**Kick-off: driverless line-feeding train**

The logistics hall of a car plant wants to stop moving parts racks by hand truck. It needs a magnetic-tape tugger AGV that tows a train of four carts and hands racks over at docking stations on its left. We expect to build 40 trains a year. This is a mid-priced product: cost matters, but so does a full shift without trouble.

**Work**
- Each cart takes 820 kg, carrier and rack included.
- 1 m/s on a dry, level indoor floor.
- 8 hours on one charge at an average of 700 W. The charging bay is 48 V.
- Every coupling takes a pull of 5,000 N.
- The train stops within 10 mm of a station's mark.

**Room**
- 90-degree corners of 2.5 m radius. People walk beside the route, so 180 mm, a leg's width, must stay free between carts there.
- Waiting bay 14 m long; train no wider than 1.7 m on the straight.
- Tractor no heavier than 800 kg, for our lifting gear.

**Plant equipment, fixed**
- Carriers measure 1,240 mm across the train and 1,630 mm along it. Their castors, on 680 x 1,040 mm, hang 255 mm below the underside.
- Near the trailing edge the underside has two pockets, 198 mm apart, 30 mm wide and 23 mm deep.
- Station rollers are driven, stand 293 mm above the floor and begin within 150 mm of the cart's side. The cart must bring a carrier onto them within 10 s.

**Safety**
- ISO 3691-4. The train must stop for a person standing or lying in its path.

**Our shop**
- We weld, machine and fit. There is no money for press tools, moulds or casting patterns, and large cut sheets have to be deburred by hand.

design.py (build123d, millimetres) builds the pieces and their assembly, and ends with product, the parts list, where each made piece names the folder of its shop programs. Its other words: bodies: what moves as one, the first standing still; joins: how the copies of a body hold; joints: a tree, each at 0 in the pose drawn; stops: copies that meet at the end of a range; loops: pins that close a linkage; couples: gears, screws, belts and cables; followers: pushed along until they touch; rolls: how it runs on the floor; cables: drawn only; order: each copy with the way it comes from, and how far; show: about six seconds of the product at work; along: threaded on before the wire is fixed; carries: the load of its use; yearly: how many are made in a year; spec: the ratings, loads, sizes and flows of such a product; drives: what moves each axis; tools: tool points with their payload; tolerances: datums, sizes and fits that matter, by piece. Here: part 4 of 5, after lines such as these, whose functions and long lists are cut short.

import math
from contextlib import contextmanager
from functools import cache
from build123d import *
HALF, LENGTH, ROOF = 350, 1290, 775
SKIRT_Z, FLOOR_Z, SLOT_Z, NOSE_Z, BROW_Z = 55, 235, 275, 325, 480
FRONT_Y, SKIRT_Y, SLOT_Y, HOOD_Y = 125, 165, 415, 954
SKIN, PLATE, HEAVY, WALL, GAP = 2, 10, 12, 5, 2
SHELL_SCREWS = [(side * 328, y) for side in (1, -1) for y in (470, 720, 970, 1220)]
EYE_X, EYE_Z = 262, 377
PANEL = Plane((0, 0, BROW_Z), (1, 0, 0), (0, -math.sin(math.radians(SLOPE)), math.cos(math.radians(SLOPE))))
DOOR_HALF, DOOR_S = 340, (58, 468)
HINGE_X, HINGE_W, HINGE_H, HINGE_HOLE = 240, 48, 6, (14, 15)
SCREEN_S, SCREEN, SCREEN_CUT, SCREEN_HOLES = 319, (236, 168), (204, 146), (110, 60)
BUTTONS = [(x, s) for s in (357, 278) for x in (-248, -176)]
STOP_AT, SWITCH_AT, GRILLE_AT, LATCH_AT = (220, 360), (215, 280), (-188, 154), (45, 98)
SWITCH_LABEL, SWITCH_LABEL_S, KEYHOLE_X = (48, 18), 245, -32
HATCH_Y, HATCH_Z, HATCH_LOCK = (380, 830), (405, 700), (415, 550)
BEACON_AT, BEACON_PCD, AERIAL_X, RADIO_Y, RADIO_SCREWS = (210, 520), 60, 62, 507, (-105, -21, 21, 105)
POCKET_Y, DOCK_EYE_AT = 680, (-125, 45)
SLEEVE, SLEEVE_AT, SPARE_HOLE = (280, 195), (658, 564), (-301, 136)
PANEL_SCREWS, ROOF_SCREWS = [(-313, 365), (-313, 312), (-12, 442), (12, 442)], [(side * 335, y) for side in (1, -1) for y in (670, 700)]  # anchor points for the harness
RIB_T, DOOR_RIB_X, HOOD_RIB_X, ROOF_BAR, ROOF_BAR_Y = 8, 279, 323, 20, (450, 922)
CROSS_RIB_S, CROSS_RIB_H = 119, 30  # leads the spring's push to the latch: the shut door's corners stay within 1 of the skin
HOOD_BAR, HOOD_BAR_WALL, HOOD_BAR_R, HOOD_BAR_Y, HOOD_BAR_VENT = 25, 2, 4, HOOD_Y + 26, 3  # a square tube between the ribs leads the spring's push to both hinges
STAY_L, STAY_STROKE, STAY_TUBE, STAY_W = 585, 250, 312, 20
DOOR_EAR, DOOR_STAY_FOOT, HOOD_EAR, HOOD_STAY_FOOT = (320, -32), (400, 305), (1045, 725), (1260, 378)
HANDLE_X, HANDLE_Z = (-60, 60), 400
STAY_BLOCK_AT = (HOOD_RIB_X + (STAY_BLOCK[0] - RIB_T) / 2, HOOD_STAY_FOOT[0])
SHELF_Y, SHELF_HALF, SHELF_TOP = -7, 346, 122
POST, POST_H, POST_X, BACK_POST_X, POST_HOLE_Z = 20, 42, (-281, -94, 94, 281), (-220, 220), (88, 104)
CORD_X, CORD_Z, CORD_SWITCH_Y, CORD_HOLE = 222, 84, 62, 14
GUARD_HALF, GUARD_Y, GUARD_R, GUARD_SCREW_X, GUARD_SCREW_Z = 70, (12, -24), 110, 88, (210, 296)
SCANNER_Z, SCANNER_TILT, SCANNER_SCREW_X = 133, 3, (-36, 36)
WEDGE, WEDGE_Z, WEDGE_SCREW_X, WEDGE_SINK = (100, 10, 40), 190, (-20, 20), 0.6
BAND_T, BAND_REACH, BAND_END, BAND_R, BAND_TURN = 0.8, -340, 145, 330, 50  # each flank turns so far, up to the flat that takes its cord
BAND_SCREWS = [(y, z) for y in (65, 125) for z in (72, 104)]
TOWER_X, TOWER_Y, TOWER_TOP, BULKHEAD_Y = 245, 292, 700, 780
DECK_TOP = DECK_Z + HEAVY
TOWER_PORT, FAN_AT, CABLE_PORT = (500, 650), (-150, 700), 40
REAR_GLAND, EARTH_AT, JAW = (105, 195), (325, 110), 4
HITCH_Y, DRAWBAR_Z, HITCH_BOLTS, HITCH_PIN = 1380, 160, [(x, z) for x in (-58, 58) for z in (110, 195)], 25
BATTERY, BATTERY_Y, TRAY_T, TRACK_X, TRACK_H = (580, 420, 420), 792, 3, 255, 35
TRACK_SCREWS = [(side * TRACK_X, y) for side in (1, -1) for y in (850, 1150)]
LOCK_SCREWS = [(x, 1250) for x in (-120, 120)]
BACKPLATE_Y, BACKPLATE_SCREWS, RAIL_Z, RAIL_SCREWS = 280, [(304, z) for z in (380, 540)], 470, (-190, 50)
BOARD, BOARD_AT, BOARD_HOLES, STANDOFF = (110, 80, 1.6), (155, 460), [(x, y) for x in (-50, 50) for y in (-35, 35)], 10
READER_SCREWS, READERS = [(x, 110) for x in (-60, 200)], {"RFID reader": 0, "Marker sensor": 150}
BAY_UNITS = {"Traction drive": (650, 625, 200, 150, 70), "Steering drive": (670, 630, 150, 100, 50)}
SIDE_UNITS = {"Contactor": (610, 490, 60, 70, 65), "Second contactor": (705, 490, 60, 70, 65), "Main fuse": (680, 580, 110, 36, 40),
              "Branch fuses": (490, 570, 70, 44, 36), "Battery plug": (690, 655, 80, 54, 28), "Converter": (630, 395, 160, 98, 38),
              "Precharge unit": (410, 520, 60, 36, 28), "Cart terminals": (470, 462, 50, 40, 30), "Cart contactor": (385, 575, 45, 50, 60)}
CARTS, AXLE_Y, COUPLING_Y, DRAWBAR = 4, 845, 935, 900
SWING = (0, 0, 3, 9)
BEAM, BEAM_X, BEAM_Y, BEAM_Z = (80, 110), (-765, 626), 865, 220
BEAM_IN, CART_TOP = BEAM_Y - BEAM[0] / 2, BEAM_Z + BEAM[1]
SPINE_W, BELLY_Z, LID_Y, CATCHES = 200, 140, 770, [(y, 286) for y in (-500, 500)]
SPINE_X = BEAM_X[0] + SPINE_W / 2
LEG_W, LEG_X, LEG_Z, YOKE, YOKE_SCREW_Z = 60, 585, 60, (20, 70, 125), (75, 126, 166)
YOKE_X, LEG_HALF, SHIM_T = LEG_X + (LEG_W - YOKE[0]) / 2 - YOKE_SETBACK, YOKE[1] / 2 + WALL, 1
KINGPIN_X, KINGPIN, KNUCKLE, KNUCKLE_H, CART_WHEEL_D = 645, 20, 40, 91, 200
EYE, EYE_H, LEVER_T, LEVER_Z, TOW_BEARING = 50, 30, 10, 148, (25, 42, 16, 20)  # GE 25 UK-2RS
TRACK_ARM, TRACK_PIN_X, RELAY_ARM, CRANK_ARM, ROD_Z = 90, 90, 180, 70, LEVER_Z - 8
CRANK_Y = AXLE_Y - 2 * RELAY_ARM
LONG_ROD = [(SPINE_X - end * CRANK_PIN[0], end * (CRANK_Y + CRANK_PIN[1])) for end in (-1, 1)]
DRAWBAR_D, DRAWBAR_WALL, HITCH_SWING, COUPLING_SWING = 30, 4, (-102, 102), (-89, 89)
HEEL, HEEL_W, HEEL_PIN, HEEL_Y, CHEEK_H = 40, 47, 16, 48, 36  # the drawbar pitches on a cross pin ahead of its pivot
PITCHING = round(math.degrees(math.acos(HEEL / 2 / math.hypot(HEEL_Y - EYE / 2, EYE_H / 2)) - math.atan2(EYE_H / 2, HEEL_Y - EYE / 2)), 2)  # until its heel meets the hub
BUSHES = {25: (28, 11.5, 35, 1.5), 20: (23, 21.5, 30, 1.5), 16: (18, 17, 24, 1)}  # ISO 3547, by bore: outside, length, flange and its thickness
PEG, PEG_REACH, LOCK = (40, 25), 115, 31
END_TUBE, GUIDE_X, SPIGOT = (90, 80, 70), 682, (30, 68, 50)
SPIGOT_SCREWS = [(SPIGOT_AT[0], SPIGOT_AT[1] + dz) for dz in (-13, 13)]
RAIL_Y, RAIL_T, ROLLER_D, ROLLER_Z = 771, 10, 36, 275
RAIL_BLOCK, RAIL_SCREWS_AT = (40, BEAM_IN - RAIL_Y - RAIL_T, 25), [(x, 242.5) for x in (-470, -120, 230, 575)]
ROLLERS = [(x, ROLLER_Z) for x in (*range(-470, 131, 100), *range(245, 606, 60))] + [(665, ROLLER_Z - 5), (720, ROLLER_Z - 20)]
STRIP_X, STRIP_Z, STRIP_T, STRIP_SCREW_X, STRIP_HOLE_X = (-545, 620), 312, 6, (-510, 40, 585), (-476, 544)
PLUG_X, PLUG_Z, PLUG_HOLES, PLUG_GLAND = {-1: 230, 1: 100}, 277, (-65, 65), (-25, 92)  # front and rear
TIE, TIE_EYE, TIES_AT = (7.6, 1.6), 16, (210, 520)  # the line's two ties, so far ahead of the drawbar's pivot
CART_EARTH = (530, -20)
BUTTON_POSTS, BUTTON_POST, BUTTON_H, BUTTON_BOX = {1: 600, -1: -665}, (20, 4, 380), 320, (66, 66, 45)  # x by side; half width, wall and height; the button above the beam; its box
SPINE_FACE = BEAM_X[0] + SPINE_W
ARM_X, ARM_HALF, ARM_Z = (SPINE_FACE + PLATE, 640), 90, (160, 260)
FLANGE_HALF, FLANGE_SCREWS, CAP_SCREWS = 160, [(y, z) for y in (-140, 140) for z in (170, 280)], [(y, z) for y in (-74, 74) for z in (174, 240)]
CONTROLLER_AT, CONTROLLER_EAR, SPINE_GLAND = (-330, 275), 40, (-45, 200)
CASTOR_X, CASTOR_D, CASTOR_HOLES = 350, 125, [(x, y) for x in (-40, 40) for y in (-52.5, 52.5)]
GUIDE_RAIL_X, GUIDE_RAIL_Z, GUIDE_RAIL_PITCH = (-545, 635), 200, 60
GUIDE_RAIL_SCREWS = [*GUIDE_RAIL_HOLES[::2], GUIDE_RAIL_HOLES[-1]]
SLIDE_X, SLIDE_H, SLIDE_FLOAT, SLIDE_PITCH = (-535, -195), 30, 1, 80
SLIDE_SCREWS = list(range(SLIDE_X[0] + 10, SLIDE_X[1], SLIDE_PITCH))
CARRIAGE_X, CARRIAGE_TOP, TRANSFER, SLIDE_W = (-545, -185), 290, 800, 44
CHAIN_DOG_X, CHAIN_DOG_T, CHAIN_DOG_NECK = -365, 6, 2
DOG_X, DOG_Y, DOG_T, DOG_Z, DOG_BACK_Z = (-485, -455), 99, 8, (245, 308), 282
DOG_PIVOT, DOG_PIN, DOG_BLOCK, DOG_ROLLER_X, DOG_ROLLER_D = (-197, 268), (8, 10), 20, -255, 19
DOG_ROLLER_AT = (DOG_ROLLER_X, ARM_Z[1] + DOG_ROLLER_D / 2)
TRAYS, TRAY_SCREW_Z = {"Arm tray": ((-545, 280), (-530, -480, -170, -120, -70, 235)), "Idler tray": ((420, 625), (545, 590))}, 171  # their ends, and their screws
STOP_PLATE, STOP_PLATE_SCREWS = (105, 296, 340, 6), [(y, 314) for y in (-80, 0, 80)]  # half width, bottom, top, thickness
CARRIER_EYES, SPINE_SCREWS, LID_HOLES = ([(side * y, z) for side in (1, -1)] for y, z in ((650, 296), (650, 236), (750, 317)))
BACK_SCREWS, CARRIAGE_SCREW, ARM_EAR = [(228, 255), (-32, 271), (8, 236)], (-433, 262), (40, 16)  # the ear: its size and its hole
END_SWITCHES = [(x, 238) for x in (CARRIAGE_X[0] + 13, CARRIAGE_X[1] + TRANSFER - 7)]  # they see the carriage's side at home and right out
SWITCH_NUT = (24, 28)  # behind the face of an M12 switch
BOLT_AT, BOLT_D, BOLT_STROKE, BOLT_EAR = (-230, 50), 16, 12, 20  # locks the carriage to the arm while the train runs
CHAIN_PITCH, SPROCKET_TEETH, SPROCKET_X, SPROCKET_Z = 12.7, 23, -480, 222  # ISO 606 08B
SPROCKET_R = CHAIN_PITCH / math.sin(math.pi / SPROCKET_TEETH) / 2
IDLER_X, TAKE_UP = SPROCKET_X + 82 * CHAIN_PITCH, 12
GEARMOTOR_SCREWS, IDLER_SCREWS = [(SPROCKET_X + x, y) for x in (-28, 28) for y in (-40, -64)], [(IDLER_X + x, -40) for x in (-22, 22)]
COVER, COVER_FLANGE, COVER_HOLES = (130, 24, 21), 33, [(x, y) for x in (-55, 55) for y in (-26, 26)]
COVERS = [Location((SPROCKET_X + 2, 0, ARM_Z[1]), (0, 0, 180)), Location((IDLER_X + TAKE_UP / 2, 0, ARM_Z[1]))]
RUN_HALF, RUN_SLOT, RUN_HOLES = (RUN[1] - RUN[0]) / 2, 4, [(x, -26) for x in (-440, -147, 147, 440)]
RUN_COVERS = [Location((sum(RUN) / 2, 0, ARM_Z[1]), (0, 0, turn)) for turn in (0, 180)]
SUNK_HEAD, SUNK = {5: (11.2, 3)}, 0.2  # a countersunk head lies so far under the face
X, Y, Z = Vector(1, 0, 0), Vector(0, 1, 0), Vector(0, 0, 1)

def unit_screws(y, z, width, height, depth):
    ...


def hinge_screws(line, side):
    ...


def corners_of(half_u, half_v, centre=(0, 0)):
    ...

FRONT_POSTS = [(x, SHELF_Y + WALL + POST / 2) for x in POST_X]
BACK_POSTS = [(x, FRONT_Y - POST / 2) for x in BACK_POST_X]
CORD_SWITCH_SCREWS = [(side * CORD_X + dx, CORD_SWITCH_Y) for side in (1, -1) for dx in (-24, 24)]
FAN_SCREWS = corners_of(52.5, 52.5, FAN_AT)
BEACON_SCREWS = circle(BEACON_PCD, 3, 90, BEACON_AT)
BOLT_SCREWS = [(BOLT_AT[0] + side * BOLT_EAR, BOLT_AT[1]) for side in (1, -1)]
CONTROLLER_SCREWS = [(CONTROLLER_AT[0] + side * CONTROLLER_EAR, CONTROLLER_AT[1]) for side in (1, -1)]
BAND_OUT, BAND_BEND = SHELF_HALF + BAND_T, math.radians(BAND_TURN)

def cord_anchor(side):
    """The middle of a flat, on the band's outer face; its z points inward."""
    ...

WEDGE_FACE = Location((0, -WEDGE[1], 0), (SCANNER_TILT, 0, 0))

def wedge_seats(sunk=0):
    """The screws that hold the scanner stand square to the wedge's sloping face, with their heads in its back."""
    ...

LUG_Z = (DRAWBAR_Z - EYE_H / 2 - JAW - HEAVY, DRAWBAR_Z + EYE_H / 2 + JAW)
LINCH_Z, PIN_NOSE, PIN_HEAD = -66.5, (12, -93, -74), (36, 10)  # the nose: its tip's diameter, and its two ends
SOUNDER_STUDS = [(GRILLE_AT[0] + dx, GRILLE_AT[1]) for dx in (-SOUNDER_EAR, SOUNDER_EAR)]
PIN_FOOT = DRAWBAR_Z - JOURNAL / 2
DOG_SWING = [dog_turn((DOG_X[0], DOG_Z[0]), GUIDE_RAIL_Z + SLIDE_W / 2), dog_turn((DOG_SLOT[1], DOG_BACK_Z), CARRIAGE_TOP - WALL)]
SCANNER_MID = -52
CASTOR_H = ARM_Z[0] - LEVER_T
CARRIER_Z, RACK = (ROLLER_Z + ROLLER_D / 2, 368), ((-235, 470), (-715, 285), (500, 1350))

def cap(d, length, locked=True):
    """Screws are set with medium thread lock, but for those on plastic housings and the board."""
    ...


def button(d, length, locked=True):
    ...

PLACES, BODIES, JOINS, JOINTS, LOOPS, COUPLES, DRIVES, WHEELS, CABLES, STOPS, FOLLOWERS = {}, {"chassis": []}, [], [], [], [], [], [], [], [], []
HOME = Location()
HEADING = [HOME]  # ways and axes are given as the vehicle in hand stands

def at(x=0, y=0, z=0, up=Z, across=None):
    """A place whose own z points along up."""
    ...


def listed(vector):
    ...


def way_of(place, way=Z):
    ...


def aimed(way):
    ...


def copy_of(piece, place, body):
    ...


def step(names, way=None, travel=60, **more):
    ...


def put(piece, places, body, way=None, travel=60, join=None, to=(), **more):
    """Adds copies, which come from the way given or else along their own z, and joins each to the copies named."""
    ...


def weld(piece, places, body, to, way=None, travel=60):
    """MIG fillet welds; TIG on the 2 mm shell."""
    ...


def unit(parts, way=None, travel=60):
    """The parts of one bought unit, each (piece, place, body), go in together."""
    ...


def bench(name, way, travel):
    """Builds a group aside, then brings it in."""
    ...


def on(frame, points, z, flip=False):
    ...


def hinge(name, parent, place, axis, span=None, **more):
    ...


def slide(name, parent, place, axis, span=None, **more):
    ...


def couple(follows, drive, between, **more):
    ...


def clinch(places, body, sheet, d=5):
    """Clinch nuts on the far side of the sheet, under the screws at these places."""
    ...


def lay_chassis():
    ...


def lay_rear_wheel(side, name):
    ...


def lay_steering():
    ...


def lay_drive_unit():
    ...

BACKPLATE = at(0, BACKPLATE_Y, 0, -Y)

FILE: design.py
def lay_electrics():
    c = "chassis"
    put("Fan", at(*FAN_AT, DECK_TOP), c)
    put(cap(4, 35, False), on(HOME, FAN_SCREWS, DECK_TOP + 25), c)
    for face, side, names in ((TOWER_X, -1, ["Traction drive"]), (-TOWER_X, 1, ["Steering drive"]), (-TOWER_X - PLATE, -1, SIDE_UNITS)):
        sizes = {name: {**BAY_UNITS, **SIDE_UNITS}[name] for name in names}
        for name, size in sizes.items():
            put(name, at(face, *size[:2], X * side), c)
        put(cap(5, 10), [at(face + side * 3, y, z, X * side) for size in sizes.values() for y, z in unit_screws(*size)], c)
    with bench("backplate", -Y, 60):
        plate, board = put("Backplate", HOME, c), BACKPLATE * at(*BOARD_AT)
        clinch(on(BACKPLATE, [(x, RAIL_Z) for x in RAIL_SCREWS], 0), c, plate)
        put("Standoff", on(board, BOARD_HOLES, -SKIN), c, Y, 20, "press", [plate])
        rail = put("DIN rail", BACKPLATE * at(0, RAIL_Z), c)
        put(button(5, 8), on(BACKPLATE, [(x, RAIL_Z) for x in RAIL_SCREWS], 1), c)
        for name, x in (("Terminal row", 15), ("Safety relay", -65), ("PLC", -155)):
            put(name, BACKPLATE * at(x, RAIL_Z), c, -X, 360, "clamp", [rail])
        put("Output board", board * at(z=STANDOFF), c)
        put(cap(3, 6, False), on(board, BOARD_HOLES, STANDOFF + BOARD[2]), c)
    for side in (1, -1):
        for (y, z), way_out in zip(BACKPLATE_SCREWS, ([[0, 0, -42], [0, -400, 0]], [[0, 0, 250]])):
            put(cap(5, 10), at(side * (TOWER_X - SKIN), y, z, X * -side), c, path=[[-30 * side, 0, 0], *way_out])
    y = BULKHEAD_Y + PLATE
    with bench("floor readers", Y, 40):
        put("Reader bracket", HOME, c)
        for name, x in READERS.items():
            put(name, at(x, y + 55, 62, -Z), c)
        put(cap(5, 12, False), on(HOME, [(x + dx, y + 55) for x in READERS.values() for dx in (-25, 25)], 62 + TRAY_T), c)
    put(cap(6, 12), [at(x, y + TRAY_T, z, Y) for x, z in READER_SCREWS], c, path=[[0, 130, 0], [0, 0, -130]])
    put("Cable gland", at(REAR_GLAND[0], LENGTH, REAR_GLAND[1], Y), c)
    put(button(6, 12), at(EARTH_AT[0], LENGTH, EARTH_AT[1], Y), c)  # holds the static chain
    put("Battery tray", HOME, c)
    put("Roller track", [at(side * TRACK_X, 0, FLOOR_Z + TRAY_T) for side in (1, -1)], c)
    put(button(8, 16), on(HOME, TRACK_SCREWS, FLOOR_Z + TRAY_T + 3), c)


def lay_lock(name, place, door):
    body = name.lower()
    unit([(name, place, door), (name + " spindle", place, body)], way_of(place))
    put("Lock ring nut", place * at(z=-SKIN, up=-Z), door)
    tongue = put("Lock tongue", place, body, -way_of(place))
    put(button(5, 8), place * at(z=-15.1, up=-Z), body)
    return tongue


def lay_hinges(frame, line, door, turn):
    """Two surface hinges across a seam; the door lies toward -y of the frame, or +y if they are turned."""
    for x in (-HINGE_X, HINGE_X):
        place = frame * Location((x, line, 0), (0, 0, 180 * turn))
        unit([("Hinge fixed leaf", place, "chassis"), ("Hinge moving leaf", place, door)], way_of(frame), 20)
    put(button(5, 12), on(frame, hinge_screws(line, -1 if turn else 1), 5), "chassis", travel=20)
    put(button(5, 12), on(frame, hinge_screws(line, 1 if turn else -1), 5), door, travel=20)
    return frame * at(0, line, HINGE_H)


def lay_stay(name, door, x, foot, ear, way):
    """A gas spring, rod down: it lifts the door, and is its stop when drawn out."""
    rod, tube, along = door + " stay rod", door + " stay", (Vector(0, *ear) - Vector(0, *foot)).normalized()
    low, high = at(x, *foot, X, along), at(x, *ear, X, along)
    halves = unit([(name + " rod", low, rod), (name + " tube", high, tube)], way, 25)
    hinge(rod, "chassis", low, X)
    slide(tube, rod, low, along)
    LOOPS.append({"between": [tube, door], "at": listed(high.position), "axis": [1, 0, 0]})
    return halves


def stay_screw(x, point, way, body, **more):
    put("Stay screw, thread lock", at(x - way.X * STAY_W / 2, *point, way), body, travel=40, **more)


def hang(door, pivot, axis, foot, ear, halves, **more):
    """The door opens until its stay is drawn out."""
    a, b = (math.dist(list(pivot.position)[1:], point) for point in (ear, foot))
    included = lambda length: math.degrees(math.acos((a * a + b * b - length * length) / (2 * a * b)))
    angle = round(included(STAY_L) - included(math.dist(ear, foot)), 2)
    hinge(door, "chassis", pivot, axis, [0, angle], holds_by=halves, **more)
    STOPS.append({"joint": door, "at": angle, "between": halves})


DOOR_STAY = (TOWER_X + PLATE + STAY_W / 2, DOOR_STAY_FOOT, list(PANEL.from_local_coords((0, *DOOR_EAR)))[1:])
HOOD_STAY = (HOOD_RIB_X - (RIB_T + STAY_W) / 2, HOOD_STAY_FOOT, HOOD_EAR)


def lay_shell():
    c, panel, stay = "chassis", PANEL.location, lay_stay("Door stay", "panel door", *DOOR_STAY, X)
    stay_x, foot, ear = DOOR_STAY
    stay_screw(stay_x, foot, X, c)
    piano = at(-HALF - 1, HATCH_Y[1] - 4, sum(HATCH_Z) / 2)
    with bench("shell", -Y, 1400):
        skin = put("Top skin", HOME, c)
        clinch(on(panel, hinge_screws(DOOR_S[1] - 1, 1), 0) + on(HOME, hinge_screws(HOOD_Y, -1) + BEACON_SCREWS, ROOF), c, skin)
        clinch(on(HOME, ROOF_SCREWS, ROOF), c, skin, 4)
        weld("Door ledge", panel * at(0, DOOR_S[0], -2 * SKIN), c, [skin], -PANEL.z_dir, 20)
        collar = weld("Collar", HOME, c, [skin], -Z)
        clinch([at(side * GUARD_SCREW_X, FRONT_Y, GUARD_SCREW_Z[1], -Y) for side in (1, -1)], c, collar)
        wall = put("Slot wall", HOME, c, -Z, join="weld", to=[collar])
        roofs = {side: weld("Slot roof", at(0, 0, SLOT_Z + SKIN / 2, Z * side, X * side), c, [wall, collar], -Z) for side in (1, -1)}
        sides = [weld(name, HOME, c, [skin, collar, roofs[side]], X * side) for name, side in (("Left panel", 1), ("Right panel", -1))]
        weld("Roof bar", [at(0, y, ROOF - SKIN) for y in ROOF_BAR_Y], c, [skin, *sides], -Z, 30)
        weld("Door ledge", at(2 * SKIN - HALF, HATCH_Y[0], sum(HATCH_Z) / 2, -X, Z), c, sides[1:], X, 20)
        door = "side door"
        fixed, moving = unit([("Piano hinge fixed leaf", piano, c), ("Piano hinge moving leaf", piano, door)], X, 20)
        JOINS.append([fixed, sides[1], "weld"])
        hatch = weld("Side door", HOME, door, [moving], -X, 20)
        for side, name in zip((1, -1), sides):
            put("Clinch nut M6", on(HOME, [p for p in SHELL_SCREWS if p[0] * side > 0], FLOOR_Z + SKIN), c, travel=20, join="press", to=[name])
        lock = at(-HALF, *HATCH_LOCK, -X, Z)
        tongue = lay_lock("Side lock", lock, door)
        hinge(door, c, piano, -Z, [0, 100], after={"side lock": 90}, holds_by="hand")
        hinge("side lock", door, lock, -X, [0, 90], holds_by=[tongue, "Door ledge-2"])
        put("Radio", at(0, RADIO_Y, ROOF - SKIN), c, -Z, 30)
        put(button(4, 8, False), on(HOME, [(x, RADIO_Y) for x in RADIO_SCREWS] + ROOF_SCREWS, ROOF), c)
        put("Aerial", on(HOME, [(-AERIAL_X, RADIO_Y), (AERIAL_X, RADIO_Y)], ROOF), c)
        put("Docking sensor", at(*DOCK_EYE_AT, NOSE_Z, -Z), c)
        put(button(4, 8, False), on(HOME, [(DOCK_EYE_AT[0] + dx, DOCK_EYE_AT[1]) for dx in (-14, 14)], NOSE_Z + SKIN), c, travel=15)
        pivot, latch, tongue = lay_panel()
    put(cap(6, 20), on(HOME, SHELL_SCREWS, FLOOR_Z - HEAVY, True), c)
    stay_screw(stay_x, ear, -X, "panel door", path=[[-35, 0, 0], [0, 23, -33], [-130, 0, 0], [0, 1100, 0]])  # a fitter opens the door for it
    hang("panel door", pivot, -X, foot, ear, stay, after={"panel latch": 90})
    hinge("panel latch", "panel door", latch, PANEL.z_dir, [0, 90], holds_by=[tongue, "Door ledge-1"])
    put("Eye bolt", [at(x, 0, EYE_Z, -Y) * Rot(0, 0, turn) for x, turn in ((EYE_X, -25), (-EYE_X, 70))], c)
    beacon = at(*BEACON_AT, ROOF)
    unit([("Signal tower", beacon, c), ("Signal tower lens", beacon, c)], Z)
    put(button(5, 16, False), on(HOME, BEACON_SCREWS, ROOF + 9), c)
    put("Document pocket", at(0, POCKET_Y, ROOF), c, join="glue", to=[skin])
    put("Document sleeve", at(-HALF, *SLEEVE_AT, -X), door, join="glue", to=[hatch])


def lay_panel():
    d, panel = "panel door", PANEL.location
    latch = panel * at(*LATCH_AT)
    with bench("control panel", PANEL.z_dir, 100):
        door = put("Panel door", panel, d)
        ribs = weld("Door rib", [panel * at(side * DOOR_RIB_X) for side in (1, -1)], d, [door], -PANEL.z_dir)
        weld("Cross rib", panel * at(0, CROSS_RIB_S, -SKIN), d, [door, *ribs], -PANEL.z_dir)
        clinch(on(panel, hinge_screws(DOOR_S[1] - 1, -1), 0), d, door)
        clinch(on(panel, PANEL_SCREWS, 0), d, door, 4)
        put(button(4, 8, False), on(panel, PANEL_SCREWS, 0), d)
        put("Blind grommet", panel * at(*SPARE_HOLE), d, join="press", to=[door])
        put("Press stud", on(panel, SOUNDER_STUDS, 0, True), d, PANEL.z_dir, join="press", to=[door])
        put("Sounder", panel * at(*GRILLE_AT, -SKIN, -Z), d, path=[listed(way_of(panel, move)) for move in (Z * -11, Y * 12, Z * -50)])
        put("Lock nut M4", on(panel, SOUNDER_STUDS, -SKIN - 2, True), d)
        screen = panel * at(0, SCREEN_S)
        unit([("Touch panel", screen, d), ("Touch panel screen", screen, d)], PANEL.z_dir)
        put(button(4, 8, False), on(screen, corners_of(*SCREEN_HOLES), -SKIN, True), d)
        put("Legend plate", on(panel, BUTTONS, 0), d)
        put("Stop disc", panel * at(*STOP_AT), d)
        put("Switch plate", panel * at(*SWITCH_AT), d)
        put("Switch label", panel * at(SWITCH_AT[0], SWITCH_LABEL_S), d, join="glue", to=[door])
        spots = [*BUTTONS, STOP_AT, SWITCH_AT]
        for name, place in zip(("Mode selector", "Reset button", "Start button", "Halt button", "Emergency stop", "Control switch"), on(panel, spots, 0)):
            unit([(name + " collar", place, d), (name, place, d)], PANEL.z_dir)
        put("Contact block", on(panel, spots, -SKIN), d, -PANEL.z_dir)
    tongue = lay_lock("Panel latch", latch, d)
    STOPS.append({"joint": d, "at": 0, "between": [door, "Door ledge-1"]})
    return lay_hinges(panel, DOOR_S[1] - 1, d, False), latch, tongue


def lay_shelf():
    c = "chassis"
    over_the_frame = [[0, 0, 80], [0, -200, 0]]
    put("Cord switch", on(HOME, [(side * CORD_X, CORD_SWITCH_Y) for side in (1, -1)], SKIRT_Z + WALL), c, path=over_the_frame)
    put(button(5, 8), on(HOME, CORD_SWITCH_SCREWS, SKIRT_Z + WALL + 3), c, path=over_the_frame)
    put("Shelf post", on(HOME, FRONT_POSTS + BACK_POSTS, SHELF_TOP - SKIN), c)
    put(button(5, 12), [at(x, y, z, way) for xs, y, way in ((POST_X, SHELF_Y, -Y), (BACK_POST_X, FRONT_Y + WALL, Y)) for x in xs for z in POST_HOLE_Z], c, travel=20)
    put("Shelf cover", HOME, c, -Y, 200)
    put(button(5, 8), on(HOME, FRONT_POSTS + BACK_POSTS, SHELF_TOP), c, travel=20)


def lay_front():
    c, wedge = "chassis", at(0, FRONT_Y, WEDGE_Z)
    scanner = wedge * WEDGE_FACE * at(z=SCANNER_Z - WEDGE_Z)
    with bench("scanner on its wedge", -Y, 150):
        unit([("Scanner", scanner, c), ("Scanner window", scanner * at(0, SCANNER_MID), c)])
        put("Scanner wedge", wedge, c, Y)
        put("Scanner screw, thread lock", [wedge * seat for seat in wedge_seats(WEDGE_SINK)], c)
    put(button(5, 12), [at(x, FRONT_Y + WALL, WEDGE_Z, Y) for x in WEDGE_SCREW_X], c, travel=20)
    put("Lower guard", HOME, c, -Y, 150)
    put("Upper guard", HOME, c, -Y, 150)
    put(button(5, 8), [at(side * GUARD_SCREW_X, FRONT_Y - SKIN, z, -Y) for side in (1, -1) for z in GUARD_SCREW_Z], c, travel=20)
    with bench("bumper", -Y, 200):
        put("Bumper band", HOME, c)
        put(button(4, 8), [cord_anchor(side) * at(up=-Z) for side in (1, -1)], c, travel=20)
        put("Cord eye", [cord_anchor(side) * at(z=BAND_T, across=Y) for side in (1, -1)], c, travel=20)
    put(button(5, 8), [at(side * BAND_OUT, y, z, X * side) for side in (1, -1) for y, z in BAND_SCREWS], c, travel=20)


def lay_rear():
    c = "chassis"
    put("Battery", at(0, BATTERY_Y, FLOOR_Z + TRAY_T + TRACK_H), c, Y, 520, "rests", ["Roller track-1", "Roller track-2"])
    put("Lock bar", HOME, c, Y, 100)
    put(cap(8, 16), on(HOME, LOCK_SCREWS, FLOOR_Z + TRAY_T + WALL), c)
    with bench("hitch jaw", Y, 60):
        plate = put("Hitch plate", HOME, c)
        weld("Hitch lug", [at(0, HITCH_Y, z) for z in LUG_Z], c, [plate], Y)
    put("Hitch bolt", [at(x, LENGTH + HEAVY, z, Y) for x, z in HITCH_BOLTS], c)
    put("Lock nut M16", [at(x, LENGTH - HEAVY, z, -Y) for x, z in HITCH_BOLTS], c)
    h, (stay_x, foot, ear) = "battery hood", HOOD_STAY
    with bench("hood with its stay", (Y + Z).normalized(), 100):
        hood = put("Battery hood", HOME, h)
        ribs = weld("Hood rib", [at(side * HOOD_RIB_X) for side in (1, -1)], h, [hood], -(Y + Z).normalized())
        weld("Hood bar", at(0, HOOD_BAR_Y, ROOF - SKIN), h, [hood, *ribs], -Z)
        clinch(on(HOME, hinge_screws(HOOD_Y, 1), ROOF), h, hood)
        put("Hood handle", at(0, LENGTH + SKIN, HANDLE_Z, Y), h)
        put(button(6, 12), [at(x, LENGTH, HANDLE_Z, -Y) for x in HANDLE_X], h)
        stay = lay_stay("Stay", h, *HOOD_STAY, -X)
        stay_screw(stay_x, ear, -X, h)
        put("Stay block", at(*STAY_BLOCK_AT, FLOOR_Z), c, X)
        stay_screw(stay_x, foot, -X, c)
    put(cap(10, 25), at(*STAY_BLOCK_AT, FLOOR_Z - HEAVY, -Z), c)
    hang(h, lay_hinges(at(z=ROOF), HOOD_Y, h, True), X, foot, ear, stay)  # its own weight keeps it shut


def peg_place(frame, side):
    return frame * at(0, -AXLE_Y) * Rot(0, 0, -side * LOCK) * at(side * PEG_REACH, EYE / 2)


def bushes(piece, place, length, body, housing):
    """Two flanged bushes, pressed into the ends of a bore."""
    put(piece, [place * at(z=end * length / 2, up=Z * end) for end in (1, -1)], body, travel=25, join="press", to=[housing])


def lay_cart_frame(frame, c):
    """The welded C."""
    spine = put("Spine", frame * at(SPINE_X), c)
    for end in (-1, 1):
        line = frame * at(0, end * BEAM_Y)
        beam = weld("Rear beam" if end > 0 else "Front beam", line, c, [spine], Y * end)
        weld("Beam cap", line * at(BEAM_X[0]), c, [beam], -X)
        end_cap = weld("Beam cap", line * at(BEAM_X[1]), c, [beam], X)
        weld("End spigot", line, c, [end_cap], X)
        weld("Rail block", [frame * at(x, end * (RAIL_Y + RAIL_T), z, Y * -end) for x, z in RAIL_SCREWS_AT], c, [beam])
        if end < 0:
            weld("Plug pad", line * at(0, -BEAM[0] / 2), c, [beam], -Y)
            weld("Button post", [line * at(x, 0, CART_TOP, Z, X * side) for side, x in BUTTON_POSTS.items()], c, [beam], Z)
        weld("Cart leg", [line * at(side * LEG_X, across=X * side) for side in (1, -1)], c, [beam], -Z)
        pivot = weld("Coupling plate" if end > 0 else "Pivot plate", frame * at(0, end * AXLE_Y, BEAM_Z, Z, X * end), c, [beam], -Z)
        crank = weld("Crank plate", frame * at(SPINE_X, end * CRANK_Y, BEAM_Z), c, [spine], -Z)
        weld("Pivot pin", frame * at(0, end * AXLE_Y, PIN_FOOT), c, [pivot], -Z)
        weld("Pivot pin", frame * at(SPINE_X, end * CRANK_Y, PIN_FOOT), c, [crank], -Z)
        if end > 0:
            with bench(c + " jaw", -Z, 100):
                web = put("Coupling web", frame, c)
                weld("Coupling lug", [frame * at(0, COUPLING_Y, z) for z in LUG_Z], c, [web], Y)
            JOINS.append([web, pivot, "weld"])
        else:
            pegs = weld("Stop peg", [peg_place(frame, side) for side in (-1, 1)], c, [pivot], -Z, 80)
    return pegs

def lay_cart_arms(frame, c):
    """The middle arm and the ends of the outer ones are bolted on after coating."""
    with bench(c + " middle arm", X, 60):
        arm = put("Middle arm", frame, c)
        weld("Arm flange", frame, c, [arm], -X)
        weld("Dock flag", frame, c, [arm], X)
        weld("Castor plate", frame * at(CASTOR_X, 0, ARM_Z[0]), c, [arm], -Z)
    put(cap(10, 30), [frame * at(ARM_X[0], y, z, X) for y, z in FLANGE_SCREWS], c)
    put("Lock nut M10", [frame * at(SPINE_FACE - WALL, y, z, -X) for y, z in FLANGE_SCREWS], c)
    put("Stop plate", frame, c, X)
    put(button(5, 12), [frame * at(ARM_X[0] + STOP_PLATE[3], y, z, X) for y, z in STOP_PLATE_SCREWS], c)
    put(button(8, 12), [frame * at(x, y, z, way) for x, way, spots in ((SPINE_FACE, X, SPINE_SCREWS), (BEAM_X[0], -X, BACK_SCREWS)) for y, z in spots], c)  # bonding points of the frame
    put(button(5, 8), frame * at(CART_EARTH[0], BEAM_Y + CART_EARTH[1], BEAM_Z, -Z), c)  # holds the static chain
    put("Carrier sensor", [frame * at(SPINE_FACE - WALL + SWITCH_NUT[0], y, z, X) for y, z in CARRIER_EYES], c, -X, 40)
    put("Cart switch", [frame * at(x, ARM_HALF + SWITCH_NUT[1], z, Y) for x, z in END_SWITCHES], c)
    for side in (-1, 1):
        put("Cart switch", peg_place(frame, side) * at(0, SWITCH_NUT[0] - PEG[1], LEVER_Z + LEVER_T / 2, Y), c, way_of(frame.inverse() * peg_place(frame, side), -Y), 40)
    put("Cable gland", [frame * at(SPINE_FACE - WALL, *SPINE_GLAND, -X), *[frame * at(SPINE_X, end * BEAM_IN, PLUG_Z, Y * -end) for end in (-1, 1)]], c)
    put("Cart controller", frame * at(SPINE_FACE - WALL, *CONTROLLER_AT, -X), c, -Z, 180)
    put(button(5, 12), [frame * at(SPINE_FACE, y, z, X) for y, z in CONTROLLER_SCREWS], c)
    for k, (side, x) in enumerate(BUTTON_POSTS.items()):
        post = f"Button post-{len(PLACES['Button post']) - 1 + k}"
        station = frame * at(x + side * BUTTON_POST[0], -BEAM_Y, CART_TOP + BUTTON_H, X * side, Z)
        unit([("Stop station", station, c), ("Stop station head", station * at(z=BUTTON_BOX[2] - 7), c)], X * side)
        put(button(4, 8, False), on(station, unit_screws(0, 0, *BUTTON_BOX), 3), c)
        put("Post plug", frame * at(x, -BEAM_Y, CART_TOP + BUTTON_POST[2]), c, join="press", to=[post])
    for end, which in ((-1, "front"), (1, "rear")):
        line = frame * at(0, end * BEAM_Y)
        with bench(f"{c} {which} end", X, 60):
            weld("End plate", line * at(BEAM_X[1] + WALL + END_TUBE[0]), c, [put("End tube", line, c)], X)
            put("Lock nut M12", line * at(GUIDE_X, 0, BEAM_Z + END_TUBE[2] - 5, -Z), c, -X, 70)
            put("Guide roller", line * at(GUIDE_X, 0, BEAM_Z + END_TUBE[2]), c)
        put(button(8, 16), [line * at(x, -END_TUBE[1] / 2, z, -Y) for x, z in SPIGOT_SCREWS], c)
    return arm


KINGPIN_WASHER, KINGPIN_PLAY = 1, 0.5  # the upper bush's flange carries the cart, on a hardened washer
KNUCKLE_Z = LEG_Z + HEAVY + KINGPIN_PLAY + BUSHES[KINGPIN][3]
UPPER_LUG_Z = KNUCKLE_Z + KNUCKLE_H + BUSHES[KINGPIN][3] + KINGPIN_WASHER


def lay_drawbar(pivot, drawbar, lever):
    """The bar hangs between the lever's cheeks, free to follow the floor."""
    nose, root = pivot * at(0, -DRAWBAR), pivot * at(0, -HEEL_Y)
    with bench(drawbar + " weldment", -Y, 60):
        bar = put("Drawbar", nose, drawbar)
        heel, eye = weld("Drawbar heel", root, drawbar, [bar], Y), weld("Tow eye", nose, drawbar, [bar], -Y)
        put("Tow bearing", nose, drawbar, join="press", to=[eye])
        bushes("Heel bush", root * at(up=X), HEEL_W, drawbar, heel)
        put("Line tie", [pivot * at(0, -ahead) for ahead in TIES_AT], drawbar, join="tie", to=[bar], in_place="tied")
    far = root * at(-EYE / 2 - PLATE, up=X)
    put("Drawbar pin", far, lever, travel=100)
    put("Lock nut M12", far * at(up=-Z), lever)
    return heel


def lay_cart_axle(frame, c, end, tractor, drawbar, pegs, swing):
    """One steered axle: lever, knuckles, wheels, track rods and the relay to the spine."""
    which = f"{c} {'front' if end < 0 else 'rear'}"
    lever, crank = which + " lever", which + " crank"
    inward = lambda x, y, z: frame * at(x, end * y, z, Z, X * -end)
    pivot, crank_pivot = inward(0, AXLE_Y, DRAWBAR_Z), inward(SPINE_X, CRANK_Y, DRAWBAR_Z)
    with bench(which + " lever weldment", -Z, 70):
        hub = put("Eye block", pivot, lever)
        plate = weld("Steering lever", inward(0, AXLE_Y, LEVER_Z), lever, [hub], Y * -end)
        if end < 0:
            weld("Drawbar cheek", [pivot * at(side * (EYE + PLATE) / 2) for side in (1, -1)], lever, [hub], -Y, 100)
        bushes("Pivot bush", pivot, EYE_H, lever, hub)
        if end < 0:
            heel = lay_drawbar(pivot, drawbar, lever)
    with bench(which + " crank weldment", -Z, 70):
        boss = put("Eye block", crank_pivot, crank)
        weld("Bell crank", frame * at(SPINE_X, end * CRANK_Y, LEVER_Z + LEVER_T, -Z, X * -end), crank, [boss], Y * end)
        bushes("Pivot bush", crank_pivot, EYE_H, crank, boss)
    feet = [frame * at(x, end * y, PIN_FOOT, -Z) for x, y in ((0, AXLE_Y), (SPINE_X, CRANK_Y))]
    put("Thrust washer", feet, c)
    put("Lock nut M20", [foot * at(z=3) for foot in feet], c)
    if end < 0:
        ends = HITCH_SWING if tractor == "chassis" else COUPLING_SWING
        hinge(drawbar, tractor, pivot * at(0, -DRAWBAR), Z, [angle - swing for angle in ends])
        hinge(lever, drawbar, pivot * at(0, -HEEL_Y), X, [-PITCHING, PITCHING], holds_by="load")
        STOPS.extend({"joint": lever, "at": angle, "between": [heel, hub]} for angle in (-PITCHING, PITCHING))
        hinge(c, lever, pivot, Z, [-LOCK, LOCK])
        STOPS.extend({"joint": c, "at": angle, "between": [plate, peg]} for angle, peg in zip((-LOCK, LOCK), pegs))
    else:
        hinge(lever, c, pivot, Z)
    hinge(crank, c, crank_pivot, Z)
    for side, hand in ((1, "left"), (-1, "right")):
        knuckle, wheel, rod = (f"{which} {hand} {part}" for part in ("knuckle", "wheel", "track rod"))
        kingpin = lambda z, up=Z: frame * at(side * KINGPIN_X, end * AXLE_Y, z, up)
        stub = frame * at(side * (KINGPIN_X + KNUCKLE / 2), end * AXLE_Y, CART_WHEEL_D / 2, X * side)
        yoke = frame * at(side * YOKE_X, end * BEAM_Y, across=X * side)
        with bench(f"{which} {hand} yoke", X * side, 100):
            bar = put("Yoke bar", yoke, c)
            weld("Kingpin lug", [frame * at(side * KINGPIN_X, end * AXLE_Y, z, Z * (side * end), X * side) for z in (LEG_Z + HEAVY / 2, UPPER_LUG_Z + HEAVY / 2)], c, [bar], X * side)
        put("Yoke shim", yoke, c, -Z, 140)
        put(cap(8, 16), [yoke * at(0, y, z, way) for y, way in ((LEG_HALF + SHIM_T, Y), (-LEG_HALF, -Y)) for z in YOKE_SCREW_Z], c, travel=30)
        with bench(knuckle + " weldment", X * side, 100):
            barrel = put("Knuckle", kingpin(KNUCKLE_Z), knuckle)
            weld("Cart stub", stub, knuckle, [barrel])
            weld("Knuckle arm", frame * at(side * KINGPIN_X, end * AXLE_Y, LEVER_Z + LEVER_T / 2, Z * -(side * end), X * side), knuckle, [barrel], Y * -end)
            bushes("Kingpin bush", kingpin(KNUCKLE_Z + KNUCKLE_H / 2), KNUCKLE_H, knuckle, barrel)
        put("Kingpin washer", kingpin(UPPER_LUG_Z - KINGPIN_WASHER), c, X * side, 100)
        top = UPPER_LUG_Z + HEAVY  # the nut seats on the kingpin's shoulder and can't pinch the yoke
        put("Lock nut M16", kingpin(top), c, X * side, 150)
        put("Kingpin", kingpin(top, -Z), c, travel=150)
        centre = stub * at(z=10.1)
        WHEELS.append([wheel, unit([("Cart wheel", centre, wheel), ("Cart wheel tyre", centre, wheel)], X * side, 90)[1]])
        put("Lock nut M16", stub * at(z=60.3), knuckle)
        hinge(knuckle, c, kingpin(CART_WHEEL_D / 2), Z)
        hinge(wheel, knuckle, centre, X)
        y = end * (AXLE_Y - TRACK_ARM)
        lay_rod("Track rod", rod, frame, (side * TRACK_PIN_X, y), lever, (side * KINGPIN_X, y), knuckle)
    y = end * (AXLE_Y - RELAY_ARM)
    lay_rod("Relay rod", which + " relay rod", frame, (0, y), lever, (SPINE_X, y), crank)
    return crank


def lay_rod(piece, body, frame, start, first, finish, second):
    put(piece, frame * at(*start, ROD_Z, Z, (Vector(*finish) - Vector(*start)).normalized()), body, -Z, 30)
    step([copy_of("Rod screw, thread lock", frame * at(*point, LEVER_Z, -Z), owner) for point, owner in ((start, first), (finish, second))], -Z, 40)
    hinge(body, first, frame * at(*start, ROD_Z), Z)
    LOOPS.append({"between": [body, second], "at": listed((frame * at(*finish, ROD_Z)).position), "axis": [0, 0, 1]})


def lay_dog(frame, body, moving, side, carriage, slider, arm):
    inward = lambda point, y: frame * at(point[0], side * y, point[1], Y * -side)
    pivot = inward(DOG_PIVOT, DOG_Y + DOG_PIN[1] / 2)
    weld("Dog block", pivot, moving, [carriage], travel=30)
    dog = put("Carrier dog", frame * at(0, side * DOG_Y), body, -Z, 150)
    put("Dog screw, thread lock", pivot, moving, travel=30)
    roller = put("Dog roller", inward(DOG_ROLLER_AT, DOG_Y - DOG_T / 2), body, travel=30)
    hinge(body, moving, pivot, Y, DOG_SWING)
    STOPS.extend({"joint": body, "at": angle, "between": [dog, other]} for angle, other in zip(DOG_SWING, (slider, carriage)))
    FOLLOWERS.append({"joint": body, "between": [roller, arm], "toward": -1})


def lay_transfer(frame, c, arm):
    moving, drive, idle = c + " transfer", c + " sprocket", c + " idler"
    first, second = frame * at(SPROCKET_X, 0, SPROCKET_Z), frame * at(IDLER_X, 0, SPROCKET_Z)
    with bench(c + " gearmotor", -Z, 120):
        motor, output = unit([("Transfer gearmotor", first, c), ("Transfer gearmotor output", first * at(up=Y), drive)])
        sprocket = put("Drive sprocket", first * at(up=Y), drive, Y, 30)
        put("Set screw, thread lock", first * at(up=Y) * at(15.98, 0, -9, X), drive)
    idler = unit([("Idler bracket", second, c), ("Idler sprocket", second * at(up=Y), idle)], -Z, 120)[1]
    put(button(6, 12), on(frame, GEARMOTOR_SCREWS + IDLER_SCREWS, ARM_Z[1]), c)
    chain = put("Chain", first, c, in_place="wound")
    def cover_sprocket(cover):
        put("Sprocket cover", frame * cover, c, path=[listed(aimed(move)) for move in (Z * 20, X * 30, Z * 80)])
        put(button(5, 8), on(frame * cover, COVER_HOLES, SKIN), c)

    cover_sprocket(COVERS[0])
    bolt, seat = c + " lock", frame * at(*BOLT_AT, ARM_Z[1] - WALL)
    lock = unit([("Carriage lock", seat, c), ("Carriage lock bolt", seat, bolt)], -Z, 140)
    put(button(5, 12), on(frame, BOLT_SCREWS, ARM_Z[1]), c)
    for name, (_, screws) in TRAYS.items():
        put(name, frame, c, -Z, 40)
        put(button(5, 12), [frame * at(x, side * ARM_HALF, TRAY_SCREW_Z, Y * side) for side in (1, -1) for x in screws], c, travel=30)
    sliders = {}
    for side, slider in ((1, "Floating block"), (-1, "Guide block")):
        rail = frame * at(0, side * ARM_HALF, GUIDE_RAIL_Z, Y * side)
        put("Guide rail", rail, c, travel=30)
        put(cap(5, 16), on(rail, [(x, 0) for x in GUIDE_RAIL_SCREWS], 9), c, travel=30)
        sliders[side] = put(slider, rail, moving, X, GUIDE_RAIL_X[1] - SLIDE_X[0] + 20)
    put("Arm cap", frame, c, X)
    put(button(5, 12), [frame * at(ARM_X[1] + WALL, y, z, X) for y, z in CAP_SCREWS], c)
    slide(bolt, c, seat, Z, [-BOLT_STROKE, 0])
    slide(moving, c, first, X, [0, TRANSFER], after={bolt: -BOLT_STROKE})
    with bench(c + " carriage", Z, 130):
        carriage = put("Carriage", frame, moving)
        dog = weld("Chain dog", frame * at(CHAIN_DOG_X), moving, [carriage], -Z)
        for side, which in ((-1, "front"), (1, "rear")):
            lay_dog(frame, f"{c} {which} dog", moving, side, carriage, sliders[side], arm)
    put(cap(5, 10), [frame * at(x, side * (ARM_HALF + SLIDE_H + WALL), GUIDE_RAIL_Z, Y * side) for side in (1, -1) for x in SLIDE_SCREWS], moving)
    put(button(5, 8), frame * at(CARRIAGE_SCREW[0], -ARM_HALF - SLIDE_H - WALL, CARRIAGE_SCREW[1], -Y), moving)  # its bonding point
    # The halves slide in from the open side once the chain is pinned to its dog; a fitter runs the carriage out for the screws under it
    put("Chain cover", [frame * half for half in RUN_COVERS], c, X, 1080)
    put(button(5, 8), [place for half in RUN_COVERS for place in on(frame * half, RUN_HOLES, SKIN)], c, path=[listed(aimed(move)) for move in (Z * 12, X * 1100)])
    cover_sprocket(COVERS[1])
    hinge(drive, c, first, Y)
    hinge(idle, c, second, Y)
    couple(drive, moving, [sprocket, dog], belt=chain, ratio=math.degrees(1 / SPROCKET_R))
    couple(idle, drive, [idler, sprocket], belt=chain)
    DRIVES.append({"joint": moving, "by": [motor, output], "rated": 400, "peak": 800, "speed": 150})
    DRIVES.append({"joint": bolt, "by": lock, "rated": 30, "peak": 30, "speed": 100})


def cart_frame(number):
    coupling = cart_frame(number - 1) * at(0, COUPLING_Y) if number > 1 else at(0, HITCH_Y)
    return coupling * Rot(0, 0, SWING[number - 1]) * at(0, DRAWBAR + AXLE_Y)


def lay_cart(number):
    c, frame = f"cart {number}", cart_frame(number)
    HEADING[0] = frame
    tractor, drawbar = f"cart {number - 1}" if number > 1 else "chassis", f"drawbar {number}"
    with bench(c + " complete", Y, 150):
        pegs = lay_cart_frame(frame, c)
        arm = lay_cart_arms(frame, c)
        for end, which in ((-1, "front"), (1, "rear")):
            strip = frame * at(0, end * (BEAM_IN - STRIP_T), STRIP_Z, Y * -end)
            put("Guide strip", strip, c)
            put("Strip screw, thread lock", on(strip, [(x, 0) for x in STRIP_SCREW_X], -SUNK), c)
            with bench(f"{c} {which} roller rail", Y * -end, 130):
                put("Roller rail", frame * at(0, end * (RAIL_Y + RAIL_T / 2)), c)
                put("Roller", [frame * at(x, end * (RAIL_Y + RAIL_T), z, Y * end) for x, z in ROLLERS], c)
                put("Roller nut", [frame * at(x, end * RAIL_Y, z, Y * -end) for x, z in ROLLERS], c)
            put(cap(10, 25), [frame * at(x, end * RAIL_Y, z, Y * -end) for x, z in RAIL_SCREWS_AT], c)
            plug = frame * at(PLUG_X[end], end * (BEAM_Y + BEAM[0] / 2), PLUG_Z, Y * end)
            put("End plug" if number == CARTS and end > 0 else "Cart plug", plug, c)
            put(button(5, 12), on(plug, [(x, 0) for x in PLUG_HOLES], 5), c)
        cranks = [lay_cart_axle(frame, c, end, tractor, drawbar, pegs, SWING[number - 1]) for end in (-1, 1)]
        lay_rod("Long rod", c + " long rod", frame, LONG_ROD[0], cranks[0], LONG_ROD[1], cranks[1])
        lay_transfer(frame, c, arm)
        castor, axle = frame * at(CASTOR_X), frame * at(CASTOR_X - 23.8, 0, CASTOR_D / 2, X)
        WHEELS.append([c + " castor", unit([("Castor fork", castor, c), ("Castor wheel", axle, c + " castor")], -Z)[1]])
        put(button(8, 12), on(castor, CASTOR_HOLES, CASTOR_H - 4, True), c)
        hinge(c + " castor", c, axle, X)
        lid = put("Spine lid", frame * at(SPINE_X), c)
        catches = [frame * at(SPINE_FACE, y, z, X) for y, z in CATCHES]
        put("Lid catch", catches, c, join="clamp", to=[lid])
        put(button(5, 8), [place * at(z=2) for place in catches], c)
    pin = frame * at(0, -AXLE_Y - DRAWBAR, LUG_Z[1] + HEAVY)
    coupling = put("Hitch pin", pin, f"hitch pin {number}", travel=100)
    put("Eye bolt", pin * at(z=PIN_HEAD[1], across=Y), f"hitch pin {number}", travel=30)
    put("Linch pin", pin * at(0, 0, LINCH_Z, X), f"hitch pin {number}", join="clamp", to=[coupling])
    hinge(f"hitch pin {number}", tractor, pin, Z)
    if number > 1:
        load = c + " load"
        carrier = unit([("Carrier", frame, load), *[("Carrier castor", place, load) for place in on(frame, corners_of(340, 520, (115, 0)), 0)]], Z, 320)[0]
        JOINS.append([unit([("Rack", frame, load), ("Rack curtain", frame, load)], Z)[0], carrier, "rests"])
        slide(load, c + " transfer", frame * at(z=CARRIER_Z[0]), Z, [0, 320], loose=True)
    HEADING[0] = HOME


def lay_out():
    lay_chassis()
    lay_rear_wheel(1, "left rear wheel")
    lay_rear_wheel(-1, "right rear wheel")
    lay_steering()
    lay_drive_unit()
    lay_electrics()
    lay_shelf()
    lay_shell()
    lay_front()
    lay_rear()
    for number in range(1, CARTS + 1):
        lay_cart(number)
    lay_cables()


def cable(d, finish, *runs):
    """A run is a body followed by points on it."""
    spots = [(run[0], Vector(point)) for run in runs for point in run[1:]]
    ways = [(b[1] - a[1]).normalized() for a, b in zip(spots, spots[1:])]
    CABLES.append({"d": d, "finish": finish, "through": [[body, listed(point), listed((a + b).normalized())] for (body, point), a, b in zip(spots, [ways[0], *ways], [*ways, ways[-1]])]})


def behind_panel(x, s, depth):
    return PANEL.from_local_coords((x, s, -depth))
